**Kick-off: self-closing door hinge**

Joiners who fit our plain 180 mm hinge keep asking for one that also shuts the door. They don't want a separate closer on doors to stores, toilets and corridors. We need a spring door hinge that fits where the plain one does.

**Fit**
- Leaves are 180 mm long and 80 mm wide when flat, as on the plain hinge.
- Each leaf takes four 5 mm countersunk wood screws at 45 mm pitch, the first 22.5 mm from the end. They sit alternately 24 and 29 mm from the hinge axis.
- The barrel and anything on it may be 20 mm across at most, and may stand up to 8 mm past each end of the leaves.

**Duty**
- Two hinges, 1,700 mm apart, carry a door of up to 80 kg at 600 mm wide, or 35 kg at 900 mm.
- The door swings through 180 degrees, and the hinge brings it back to its frame from any angle.
- The fitter can set the closing pull on the hung door with ordinary hand tools.
- One stocked product serves left-hand and right-hand doors.
- Life is 400,000 openings to 90 degrees, with an occasional swing to 180.
- Use is indoors, with damp from floor washing.

**Business**
- We plan 50,000 hinges a year at a factory cost under €5.
- They go out by parcel, so one hinge weighs 300 g at most.
- The visible faces are bronze-coloured to match the range.

We make door hardware. Money for tools is short, so pieces that can share a tool should. Assembly is by hand at a bench, and nobody there may have to hold a wound spring.

## Design

**What the door asks of one hinge**

I work with some margin: 92 kg at 600 mm wide, and 40 kg at 1,000 mm. The heavy door weighs 903 N, so each hinge carries about 450 N along its axis. The door's overhang adds 903 × 300 / 1,700 = 160 N across it.

The spring must beat friction where it is weakest, with the door almost shut. If the weight rubs at 6.5 mm radius and the side load at 5.05 mm, greased friction (0.15) is 0.15 × (450 × 6.5 + 160 × 5.05) = 0.56 N m. Run dry (0.25) it is 0.93 N m. The 40 kg door needs about 0.3 and 0.45 N m. The fitter must be able to set the pull, so I choose three steps: about 0.5, 0.8 and 1.1 N m with the door shut.

**A spring that turns a full turn inside a slim barrel**

To push on a shut door the spring must be wound beforehand. Half a turn of preload plus half a turn of opening makes a full turn.

A solid torsion bar fails at once. Even 196 mm long, a bar soft enough to give 1.1 N m at half a turn is 1.7 mm thick, and a full turn puts 2,200 MPa of shear in it.

A coil at the stress I allow the blades, 1,440 MPa, would be over 300 mm long in a 16 mm barrel. With the barrel opened to 20 mm it fits, as about 48 turns of 2.7 mm wire. That coil weighs 67 g, and with the larger barrel, axle and caps the hinge comes to about 310 g.

A pack of thin flat blades does it in 44 g, because the blades slide on one another. I use 28 blades of 5 × 0.25 mm, 161 mm long. With about 156 mm free to twist, the rate is 28 × 79,000 × 5 × 0.25³ / (3 × 156) = 370 N mm per radian. Allowing some 12 degrees of play, that gives 0.5, 0.8 and 1.1 N m at 90, 135 and 180 degrees of preload.

The width stays at 5 mm because twisting stretches the blade edges with the square of the width. That adds about 700 MPa at a full turn, and would add twice as much at 7 mm. The stretch also stiffens the pack, to an estimated 2.9 N m wide open on the third step. I proof the torque path at 3.2 N m.

**Six knuckles, so that each end has its own leaf**

The spring has to be held by one leaf at the bottom and by the other at the top. An odd number of knuckles would give both ends to the same leaf. Six, at 30 mm pitch, put the frame leaf at one end and the door leaf at the other. Both leaves then have one shape, turned end for end. For the other hand of door they change places, and the adjuster stays on top.

**Leaves**

Rolled steel needs at least 2.5 mm of strip to hold the 2.25 mm deep countersinks. It would weigh about 170 g a leaf and break the mass limit. Aluminium 6063-T6 weighs about 79 g, and anodising gives the bronze.

Plate and barrel are extruded as one section, sawn, notched, drilled and reamed. The 4 mm plate against the barrel's 2 mm wall keeps neighbouring walls within 2 to 1 for the extruder. One extrusion die serves both leaves. They differ only in the pin hole, which is tapped on one side of the second leaf.

**Axle around the spring, bearings in the gaps**

A solid axle would take the spring's place, so the axle is a stainless 304 tube, 10 mm outside and 9 mm inside. The pack's corners sweep up to 8.7 mm, and the tube stops the blades fanning out. If an end bearing took the whole 160 N, 30 mm beyond the next, the stress would be 160 × 30 / 33.8 mm³ = 142 MPa. That is below the roughly 205 MPa yield of annealed 304.

Anodised aluminium shouldn't rub on the tube or on itself. Five moulded PA6 washers fill the gaps, each with a sleeve pressed into the knuckle above. The sleeve is the bearing on the tube. A land 0.1 mm proud carries the door close to the axis, which keeps friction down. Three of the washers carry the weight on one hand of door and two on the other, at up to 450 / (2 × 41 mm²) = 5.5 MPa if they share it evenly.

**Caps that grip the pack and take the key**

Each end of the pack sits in a rectangular seat in a zinc cap. A blind, flared seat can't be turned, but a die forms it together with the 6 mm key socket. A plain lower cap would be simpler, but it would need a second die. Both caps therefore come from one die, and the lower one has an idle socket. They differ in their cross holes: one below, three at 45 degrees above.

The seat is 0.8 mm wider than the blades and flares 2.5 degrees a side, since the outer blades lean about 8 degrees at a full turn.

**Locking the tension**

A clamping screw would have to press with 2.91 / (2 × 0.15 × 5.94 mm) = 1.6 kN on 2 mm of aluminium thread, and if it slipped the door would go limp. A pin through both barrel walls and the cap locks positively. At 3.2 N m it bears with about 240 N in each wall, or some 95 MPa on the short full-width length in the far wall.

The bench must not handle a wound spring, so the hinge ships slack and nothing grips the pin. It therefore has 2 mm of M3 thread. The fitter eases the load with the 6 mm key, unscrews the pin four turns, winds the cap and refits the pin. The upper cap can't drop out meanwhile. A 0.25 mm gap under its head lets it move either way as the pin's tapered tip draws the holes into line.

The lower pin is never adjusted, so it is a plain headed pin with a knurl, driven in.

**Bought parts and order of assembly**

Spring strip comes hardened, slit and edge-dressed, so we only crop and oil it. Tube comes drawn to size and is sawn and chamfered. Pins are cold headed.

1. Press two washers into the frame leaf and three into the door leaf, grease them, and mesh the leaves.
2. Stack the blades to a gauge of 6.85 to 7.1 mm, a blade more or less, and grease them.
3. Seat the pack in the lower cap, slide the tube over, and push all three up the barrel.
4. Drive the anchor pin.
5. Drop the upper cap onto the pack and screw in the tension pin.

**Check against the brief**

- Leaf outline and screw pattern: met, 180 × 80 mm with the given holes.
- Barrel: met, 18.2 mm of 20 across the anchor pin's head and the opposite washer rim. Caps stand 5 mm past the leaves, of 8 allowed.
- Door load: met by calculation for the tube at 92 kg, the worse door, at 142 of 205 MPa with the weight shared by both hinges. The washers' creep isn't shown and has to be worked out, as one land may take all 450 N, or 11 MPa.
- Closing: to be tested. By calculation the third step gives 1.1 N m, less blade friction yet to be calculated, against 0.93 dry.
- Swing of 180 degrees: met, the leaves have 302 between contacts.
- Setting on the hung door, and either hand: met, with 6 and 1.5 mm hex keys and by swapping the leaves.
- Life: to be tested. To 90 degrees on the third step the blades run between an estimated 640 and 1,030 MPa, so 195/700 + 835/2,000 = 0.7 of the fatigue limit. A swing to 180 reaches about 1,440 MPa, or 400/700 + 1,040/2,000 = 1.09, so how many they stand must be worked out.
- Damp: to be tested. The caps and washers shield the bore but don't seal it, and the blades rely on grease.
- Mass: met, about 250 g of 300.
- Bronze faces: met. Dark caps, washers and pins would show against the anodised leaves, so the caps are bronze-plated and lacquered, the pins' zinc plating is dyed bronze, and the washers are bronze-pigmented PA6. The caps' coat is held to 15 µm, which takes 0.03 mm of the plugs' 0.12 mm running play.
- No wound spring at the bench: met, the hinge is pinned flat and slack.
- Cost: not costed. One leaf section, one cap die and bought strip serve it. The bronze finishes and the pigmented PA6 have still to be priced. For 50,000 hinges, hand-stacking 1.4 million blades a year must be timed.

Nothing damps the swing, and a door let go wide open could crush fingers against the frame. So a fitting sheet has to be packed with every hinge. It warns of the blow, calls for the lowest step that shuts the door, and sends doors used by children or frail people to a damped closer instead. The sheet can't soften the blow, so on every other door that risk stays open: the hinge needs a damper, which isn't drawn yet.

These weak spots stay open:

- The surplus pull at the edge of a shut 92 kg door is about 2 N at best. It won't drive a stiff latch, so the buyer must say which latches count.
- A door thrown to 180 degrees every time on the second or third step is not shown to reach the life, and needs a doorstop before that.
- Nothing stops a fitter winding past the third hole; the upper cap needs a stop.
- The blade edges bear on zinc. Its creep has to be calculated, and wear there needs a cycle test.
- The sleeves need 0.2 mm of running play on the tube. Pressing in takes up to 0.08 of it, so their bore must grow.
- Folded, the backs of the leaves are 16 mm apart, so the joiner must allow for that or let the leaves in. Whether the plain hinge has the same gap is still to be asked.

design.py (build123d, millimetres) builds the pieces and their assembly, and ends with product, the parts list, where each made piece names the folder of its shop programs. Its other words: bodies: what moves as one, the first standing still; joins: how the copies of a body hold; joints: a tree, each at 0 in the pose drawn; after: joints that move first; holds_by: the pair that keeps a setting, or hand, or load; flexible: thin and springy; stops: copies that meet at the end of a range; springs: their two ends; order: each copy with the way it comes from, and how far; show: about six seconds of the product at work; stands: false if it is held, hung or bolted down; mounted: what a wall, door or bench holds; comes_out: pulls right out; carries: the load of its use; yearly: how many are made in a year; spec: the ratings, loads, sizes and flows of such a product.

FILE: design.py
"""Single-action spring door hinge, 180 mm, closed by a twisted pack of flat blades.

 In use the door is shut
with the leaves folded together, and the adjusting cap is wound 90, 135 or 180 degrees further and pinned.
It is hung with the adjusting cap up, either leaf on the door; spring and tube stand on the fixed cap."""
from math import atan2, degrees, radians, tan

from build123d import *


# Leaf
LEAF_L = 180
LEAF_W = 40  # axis to outer edge
LEAF_T = 4
BARREL_D = 16
BORE_D = 12
BORE_LEAD = 0.3  # at the cap's end: leads in its plug
BLEND_R = 2
EDGE_R = 0.4  # extruded and headed corners
KNUCKLES = 6
NOTCH_X = 11.5  # axis to notch edge
SCREW_D, SINK_D = 5.5, 10  # for 5 mm countersunk wood screws, DIN 7997
SCREW_PITCH = 45
SCREW_X = (24, 29, 24, 29)
PIN_HOLE_D = 2.5  # through both walls, so that each pin works in double shear
PIN_INSET = 5.5  # from the leaf's end

# Tube and spring
TUBE_D, TUBE_BORE = 10, 9  # as drawn; its bore keeps the blades from fanning out
TUBE_LEAD = 0.15
# The three steps give 0.5, 0.8 and 1.1 N m shut and 1.1, 1.5 and 1.9 at 90 degrees;
# wide open on the third, 2.9 N m. Each pack is gauged 6.85 to 7.1 thick, with a blade more or less.
BLADES, BLADE_W, BLADE_T = 28, 5, 0.25
END_FLOAT = 1  # of tube and blades between the caps

# Washer. Greased, a hinge's friction is 0.3 N m under a 40 kg door and 0.55 under 92 kg; run dry, 0.45 and 0.95.
WASHER_D, WASHER_H = 17, 3
WASHER_BORE = TUBE_D + 0.2  # running fit
SLEEVE_D, SLEEVE_L, SLEEVE_DRAFT = BORE_D + 0.08, 6, 0.5  # pressed into the knuckle above
LAND_D, LAND_H = 14, 0.1  # carries the door's weight close to the axis
END_PLAY = 0.2

# Caps, both from one die
CAP_H = 5  # beyond the leaf's end
HEAD_GAP = 0.25  # under the head with the pin holes in line, so the cap can move either way to its pin
CAP_EDGE = 0.5
PLUG_D, PLUG_L = BORE_D - 0.12, 17  # running fit
LEAD = 0.3  # lead-in chamfers
SEAT_W, SEAT_H, SEAT_DEPTH = 5.8, 7.3, 8  # seat of the pack, with room for its outer blades to lean as it twists
SEAT_R, FLOOR_R = 0.7, 0.3
SEAT_DRAFT = 2.5  # keeps the twisted pack bearing near the floor
MOUTH_D, MOUTH_L = TUBE_BORE + 0.5, 2  # gathers the blades; its round rim hoops the seat
KEY_AF, KEY_DEPTH = 6.05, 6  # socket for a 6 mm hex key, ISO 2936
CORE_D, CORE_DEPTH, CORE_R, CORE_DRAFT = 5.9, 7.5, 0.5, 2  # keeps the casting's wall even
DRAFT = 1  # on the cast head, socket and mouth
STEPS, STEP_ANGLE = 3, 45  # tension holes; the third also lines up with the hinge flat and let off

# Pins
PIN_L = BARREL_D
PIN_D = 2.4
TIP_D, TIP_L = 1.5, 1  # of both pins: finds a seated cap's hole and draws it into line
THREAD_D, THREAD_PITCH, THREAD_L = 3, 0.5, 2  # M3: keeps the tension pin in when no spring load grips it
SOCKET_AF, SOCKET_DEPTH = 1.55, 1.2  # for a 1.5 mm hex key, ISO 2936
ANCHOR_D = 2.6  # over the knurl
HEAD_D, HEAD_H, HEAD_R = 5, 1.7, 1

BARREL_R = BARREL_D / 2
FACE_Y = BARREL_R - LEAF_T  # the plate's back is tangent to the barrel
KNUCKLE_PITCH = LEAF_L / KNUCKLES
GAP = WASHER_H + LAND_H + END_PLAY
NOTCH_L = KNUCKLE_PITCH + GAP
NOTCH_Z = [(i + 0.5) * KNUCKLE_PITCH - LEAF_L / 2 for i in range(0, KNUCKLES, 2)]
SCREWS = [(x, (i + 0.5) * SCREW_PITCH - LEAF_L / 2) for i, x in enumerate(SCREW_X)]
PIN_Z = LEAF_L / 2 - PIN_INSET
TUBE_L = LEAF_L - 2 * PLUG_L - END_FLOAT
BLADE_L = TUBE_L + 2 * SEAT_DEPTH
STEP_HOLES = [-i * STEP_ANGLE for i in range(STEPS)]
ON_BASE = (Align.CENTER, Align.CENTER, Align.MIN)
HANGING = (Align.CENTER, Align.CENTER, Align.MAX)


def leaf_section(bore=BORE_D):
    """The extruded profile: barrel, tangent plate and the blend between them."""
    with BuildSketch() as section:
        Circle(BARREL_R)
        with Locations((0, FACE_Y)):
            Rectangle(LEAF_W, LEAF_T, align=Align.MIN)
        fillet(section.vertices().sort_by_distance((BARREL_R, FACE_Y, 0))[0], BLEND_R)
        fillet(section.vertices().group_by(Axis.X)[-1], EDGE_R)
        Circle(bore / 2, mode=Mode.SUBTRACT)
    return section.sketch


def make_leaf():
    """Origin on the axis at mid-length; the pinned end knuckle is on top."""
    with BuildPart() as leaf:
        extrude(leaf_section(), LEAF_L / 2, both=True)
        chamfer(leaf.faces().sort_by(Axis.Z)[-1].inner_wires()[0].edges(), BORE_LEAD)
        with Locations([(0, 0, z) for z in NOTCH_Z]):
            Box(2 * NOTCH_X, 2 * BARREL_D, NOTCH_L, mode=Mode.SUBTRACT)
        with Locations(Plane.XZ.offset(-FACE_Y)), Locations(SCREWS):
            CounterSinkHole(SCREW_D / 2, SINK_D / 2, counter_sink_angle=90)
        with Locations(Plane.YZ), Locations((0, PIN_Z)):
            Hole(PIN_HOLE_D / 2)
    return leaf.part


def make_tapped_leaf():
    """The same leaf, with the outer wall of its pin hole tapped for the tension pin."""
    with BuildPart() as leaf:
        add(make_leaf())
        with BuildSketch(Plane.YZ), Locations((0, PIN_Z)):
            Circle(THREAD_D / 2)
        extrude(amount=-BARREL_D, mode=Mode.SUBTRACT)
    return leaf.part


def make_washer():
    """Thrust washer with a crowned rim; its sleeve is the knuckle's bearing on the tube."""
    face, bore, sleeve = WASHER_H / 2, WASHER_BORE / 2, SLEEVE_D / 2
    land, end, slope = -face - LAND_H, face + SLEEVE_L, tan(radians(SLEEVE_DRAFT))
    with BuildPart() as washer:
        with BuildSketch(Plane.XZ) as section:
            with BuildLine():
                Polyline((BARREL_R, face), (sleeve, face), (sleeve - SLEEVE_L * slope, end), (bore + end * slope, end),
                         (bore, 0), (bore, land), (LAND_D / 2, land), (BARREL_R, -face))
                ThreePointArc((BARREL_R, -face), (WASHER_D / 2, 0), (BARREL_R, face))
            make_face()
            chamfer(section.vertices().group_by(Axis.Y)[-1].sort_by(Axis.X)[-1], LEAD)
            chamfer(section.vertices().group_by(Axis.Y)[0].sort_by(Axis.X)[0], 2 * LEAD)
        revolve()
    return washer.part


def make_tube():
    """The axle"""
    with BuildPart() as tube:
        Cylinder(TUBE_D / 2, TUBE_L)
        Hole(TUBE_BORE / 2)
        chamfer(tube.edges().filter_by(GeomType.CIRCLE), TUBE_LEAD)
    return tube.part


def make_blade():
    """One strip of the torsion pack"""
    with BuildPart() as blade:
        Box(BLADE_L, BLADE_W, BLADE_T)
    return blade.part


def cap_body():
    """Head below z = 0, plug above."""
    with BuildPart() as body:
        with BuildSketch():
            Circle(BARREL_R)
        extrude(amount=-CAP_H, taper=DRAFT)
        fillet(body.edges().sort_by(Axis.Z)[0], CAP_EDGE)
        Cylinder(PLUG_D / 2, PLUG_L, align=ON_BASE)
        chamfer(body.edges().sort_by(Axis.Z)[-1], LEAD)
    return body.part


def cap_cores():
    """The hollows that the die forms: blade seat with its mouth, key socket and core"""
    throat = MOUTH_D / 2 - MOUTH_L * tan(radians(DRAFT))
    with BuildPart() as cores:
        with BuildSketch(Plane.XY.offset(PLUG_L - SEAT_DEPTH)):
            RectangleRounded(SEAT_W, SEAT_H, SEAT_R)
        extrude(amount=SEAT_DEPTH - MOUTH_L, taper=-SEAT_DRAFT)
        fillet(cores.edges().group_by(Axis.Z)[0], FLOOR_R)
        with Locations(Plane.YX.offset(MOUTH_L - PLUG_L)):
            Cone(throat, 0, throat, align=ON_BASE)
        with Locations(Plane.YX.offset(-PLUG_L)):
            Cone(MOUTH_D / 2, throat, MOUTH_L, align=ON_BASE)
        with BuildSketch(Plane.YX.offset(CAP_H - KEY_DEPTH)):
            RegularPolygon(KEY_AF / 2, 6, major_radius=False)
        extrude(amount=KEY_DEPTH, taper=-DRAFT)
        with BuildSketch(Plane.XY.offset(KEY_DEPTH - CAP_H)):
            Circle(CORE_D / 2)
        extrude(amount=CORE_DEPTH + CAP_H - KEY_DEPTH, taper=CORE_DRAFT)
        fillet(cores.edges(Select.LAST).sort_by(Axis.Z)[-1], CORE_R)
    return cores.part


def drilled_cap(angles):
    """The casting, its head faced back from the leaf's end at z = 0, with a cross hole at each angle."""
    with BuildPart() as cap:
        add(cap_body())
        add(cap_cores(), mode=Mode.SUBTRACT)
        with BuildSketch():
            Circle(BARREL_D)
            Circle(PLUG_D / 2, mode=Mode.SUBTRACT)
        extrude(amount=-HEAD_GAP, mode=Mode.SUBTRACT)
        with Locations((0, 0, PIN_INSET)), Locations([Rot(Z=angle) for angle in angles]), Locations(Plane.YZ):
            Hole(PIN_HOLE_D / 2)
    return cap.part


def make_fixed_cap():
    return drilled_cap([0])


def make_adjusting_cap():
    return drilled_cap(STEP_HOLES)


def make_tension_pin():
    """Screwed in flush, until its shoulder meets the adjusting cap; the socket's face is at z = 0."""
    with BuildPart() as pin:
        Cylinder(PIN_D / 2, PIN_L - TIP_L, align=HANGING)
        Cylinder(THREAD_D / 2, THREAD_L, align=HANGING)
        with Locations((0, 0, -PIN_L)):
            Cone(TIP_D / 2, PIN_D / 2, TIP_L, align=ON_BASE)
        with BuildSketch():
            RegularPolygon(SOCKET_AF / 2, 6, major_radius=False)
        extrude(amount=-SOCKET_DEPTH, mode=Mode.SUBTRACT)
    return pin.part


def make_anchor_pin():
    """Knurled, and driven up to its head; a punch from the far side takes it out. Head above z = 0."""
    with BuildPart() as pin:
        Cylinder(HEAD_D / 2, HEAD_H, align=ON_BASE)
        fillet(pin.edges().sort_by(Axis.Z)[-1], HEAD_R)
        fillet(pin.edges().sort_by(Axis.Z)[0], EDGE_R)
        Cylinder(ANCHOR_D / 2, PIN_L - TIP_L, align=HANGING)
        with Locations((0, 0, -PIN_L)):
            Cone(TIP_D / 2, ANCHOR_D / 2, TIP_L, align=ON_BASE)
    return pin.part


MID = CAP_H + LEAF_L / 2
TOP = CAP_H + LEAF_L  # upper end of the leaves
WASHER_Z = [CAP_H + i * KNUCKLE_PITCH + (GAP - WASHER_H) / 2 for i in range(1, KNUCKLES)]
BLADE_Y = [(i - (BLADES - 1) / 2) * BLADE_T for i in range(BLADES)]
TENSION_PIN_AT = (-PLUG_D / 2 - THREAD_L, 0, MID + PIN_Z)

if __name__ == "__main__":
    washer, blade = make_washer(), make_blade()
    assembly = Compound(children=[
        Location((0, 0, MID), (0, 180, 0)) * make_leaf(),  # Leaf-1
        Location((0, 0, MID)) * make_tapped_leaf(),  # Tapped leaf-1
        *[Location((0, 0, z)) * washer for z in WASHER_Z],  # Washer
        Location((0, 0, MID)) * make_tube(),  # Axle tube-1
        *[Location((0, y, MID), (90, 0, 90)) * blade for y in BLADE_Y],  # Spring blade
        Location((0, 0, CAP_H)) * make_fixed_cap(),  # Fixed cap-1
        Location((0, 0, TOP), (0, 180, 0)) * make_adjusting_cap(),  # Adjusting cap-1
        Location((BARREL_R, 0, MID - PIN_Z), (0, 90, 0)) * make_anchor_pin(),  # Anchor pin-1
        Location(TENSION_PIN_AT, (0, -90, 0)) * make_tension_pin(),  # Tension pin-1
    ])

# On the door the hinge swings from 0 (wide open) to SHUT, where the door's frame stops it. Off the door the leaves
# meet: at their outer edges when folded, and notch edge on plate when swung back with the tension let off.
SHUT = 180
FOLDED = SHUT + 2 * degrees(atan2(FACE_Y, LEAF_W - EDGE_R))
SWUNG_BACK = 2 * degrees(atan2(BARREL_R, NOTCH_X)) - 180
WOUND = 360  # the adjuster's turn from flat and let off to the third step
PIN_OUT = 360 * PIN_L / THREAD_PITCH
blades = [f"Spring blade-{i + 1}" for i in range(BLADES)]
washers = [f"Washer-{i}" for i in range(1, KNUCKLES)]
door_washers, frame_washers = washers[::2], washers[1::2]
LEAF = {"material": "aluminium 6063-T6", "finish": "#b97c42 anodised aluminium"}
M3 = {"d": THREAD_D, "pitch": THREAD_PITCH}

product = {
    "name": "Single-action spring door hinge, 180 mm",
    "yearly": 50000,
    "pieces": {
        "Leaf": {"folder": "leaf", **LEAF},
        "Tapped leaf": {"folder": "tapped_leaf", **LEAF,
                        "threads": [{"male": False, **M3, "from": [-BARREL_R, 0, PIN_Z], "to": [-BORE_D / 2, 0, PIN_Z]}]},
        "Washer": {"folder": "washer", "material": "PA6", "finish": "#b97c42 plastic"},  # bore and land are greased
        "Axle tube": {"folder": "axle_tube", "material": "stainless steel 304", "finish": "stainless steel"},
        # C100S strip, hardened and tempered to 2000 MPa and greased at assembly
        "Spring blade": {"folder": "spring_blade", "material": "spring steel", "finish": "steel", "flexible": True},
        "Fixed cap": {"folder": "fixed_cap", "material": "zinc", "finish": "#b97c42 chrome"},
        "Adjusting cap": {"folder": "adjusting_cap", "material": "zinc", "finish": "#b97c42 chrome"},
        "Anchor pin": {"folder": "anchor_pin", "material": "cold-heading steel C10C", "finish": "#b97c42 zinc steel"},
        "Tension pin": {"folder": "tension_pin", "material": "bolt steel 23MnB4", "finish": "#b97c42 zinc steel",
                        "threads": [{"male": True, **M3, "from": [0, 0, 0], "to": [0, 0, -THREAD_L]}]},
    },
    "bodies": {
        "frame": ["Leaf-1"],
        "door": ["Tapped leaf-1", *door_washers],
        "adjuster": ["Adjusting cap-1"],
        "pin": ["Tension pin-1"],
    },
    "joins": [["Anchor pin-1", "Leaf-1", "press"], ["Anchor pin-1", "Fixed cap-1", "press"],
              *[[name, "Leaf-1", "press"] for name in frame_washers],
              *[[name, "Tapped leaf-1", "press"] for name in door_washers]],
    "joints": [
        {"name": "swing", "type": "hinge", "on": "frame", "moves": "door", "at": [0, 0, MID], "axis": [0, 0, -1],
         "range": [SWUNG_BACK, FOLDED]},
        # four turns free its thread, and it is then drawn straight out
        {"name": "unpin", "type": "screw", "on": "door", "moves": "pin", "at": TENSION_PIN_AT, "axis": [-1, 0, 0],
         "pitch": THREAD_PITCH, "range": [0, PIN_OUT], "comes_out": True},
        # wound counterclockwise, to the third hole and no further; unpinned, it sinks by HEAD_GAP onto its head
        {"name": "wind", "type": "hinge", "on": "door", "moves": "adjuster", "at": [0, 0, TOP], "axis": [0, 0, 1],
         "range": [0, WOUND], "after": {"unpin": PIN_OUT}, "holds_by": ["Tension pin-1", "Adjusting cap-1"]},
    ],
    "stops": [
        {"joint": "swing", "at": FOLDED, "between": ["Tapped leaf-1", "Leaf-1"]},
        {"joint": "swing", "at": SWUNG_BACK, "between": ["Tapped leaf-1", "Leaf-1"]},
        {"joint": "unpin", "at": 0, "between": ["Tension pin-1", "Adjusting cap-1"]},
    ],
    "springs": [{"copy": name, "from": ["frame", [0, y, MID - BLADE_L / 2]], "to": ["adjuster", [0, y, MID + BLADE_L / 2]]}
                for name, y in zip(blades, BLADE_Y)],
    "order": [
        {"put": ["Leaf-1"]},
        {"put": frame_washers, "from": [0, 0, -1], "travel": 12},
        {"group": "door leaf", "steps": [{"put": ["Tapped leaf-1"]}, {"put": door_washers, "from": [0, 0, -1], "travel": 12}]},
        {"put": ["@door leaf"], "from": [1, 0, 0], "travel": 30},
        # the gauged pack is seated in its cap on the bench and sheathed in the tube; the three go in as one
        {"group": "pack", "steps": [{"put": blades[:1]}, *[{"put": [name], "from": [0, 1, 0], "travel": 10} for name in blades[1:]]]},
        {"group": "cartridge", "steps": [{"put": ["Fixed cap-1"]}, {"put": ["@pack"], "from": [0, 0, 1], "travel": 15},
                                         {"put": ["Axle tube-1"], "from": [0, 0, 1], "travel": BLADE_L}]},
        {"put": ["@cartridge"], "from": [0, 0, -1], "travel": LEAF_L},
        {"put": ["Anchor pin-1"], "from": [1, 0, 0], "travel": 20},
        {"put": ["Adjusting cap-1"], "from": [0, 0, 1], "travel": 25},
        {"put": ["Tension pin-1"], "from": [-1, 0, 0], "travel": 20},
    ],
    "show": [
        {"move": {"unpin": PIN_OUT}, "seconds": 0.6},
        {"move": {"wind": WOUND - STEP_ANGLE}, "seconds": 1},
        {"move": {"unpin": 0}, "seconds": 0.6},
        {"move": {"swing": SHUT}, "seconds": 1.6},
        {"move": {"swing": SHUT / 2}, "seconds": 1},
        {"move": {"swing": SHUT}, "seconds": 1.2},
    ],
    "carries": [{"on": ["Tapped leaf-1"], "newtons": 450}],  # half of the heaviest door, 92 kg at 600 mm wide
    "stands": False,
    "mounted": ["Leaf-1"],
    "spec": {
        "size": [2 * LEAF_W, WASHER_D, LEAF_L + 2 * CAP_H],
        "loads": [{"on": "Tapped leaf-1", "newtons": 160, "way": [1, 0, 0]},  # that door's overhang
                  {"joint": "wind", "newton_metres": 3.2}],  # covers the third step, door wide open
    },
}
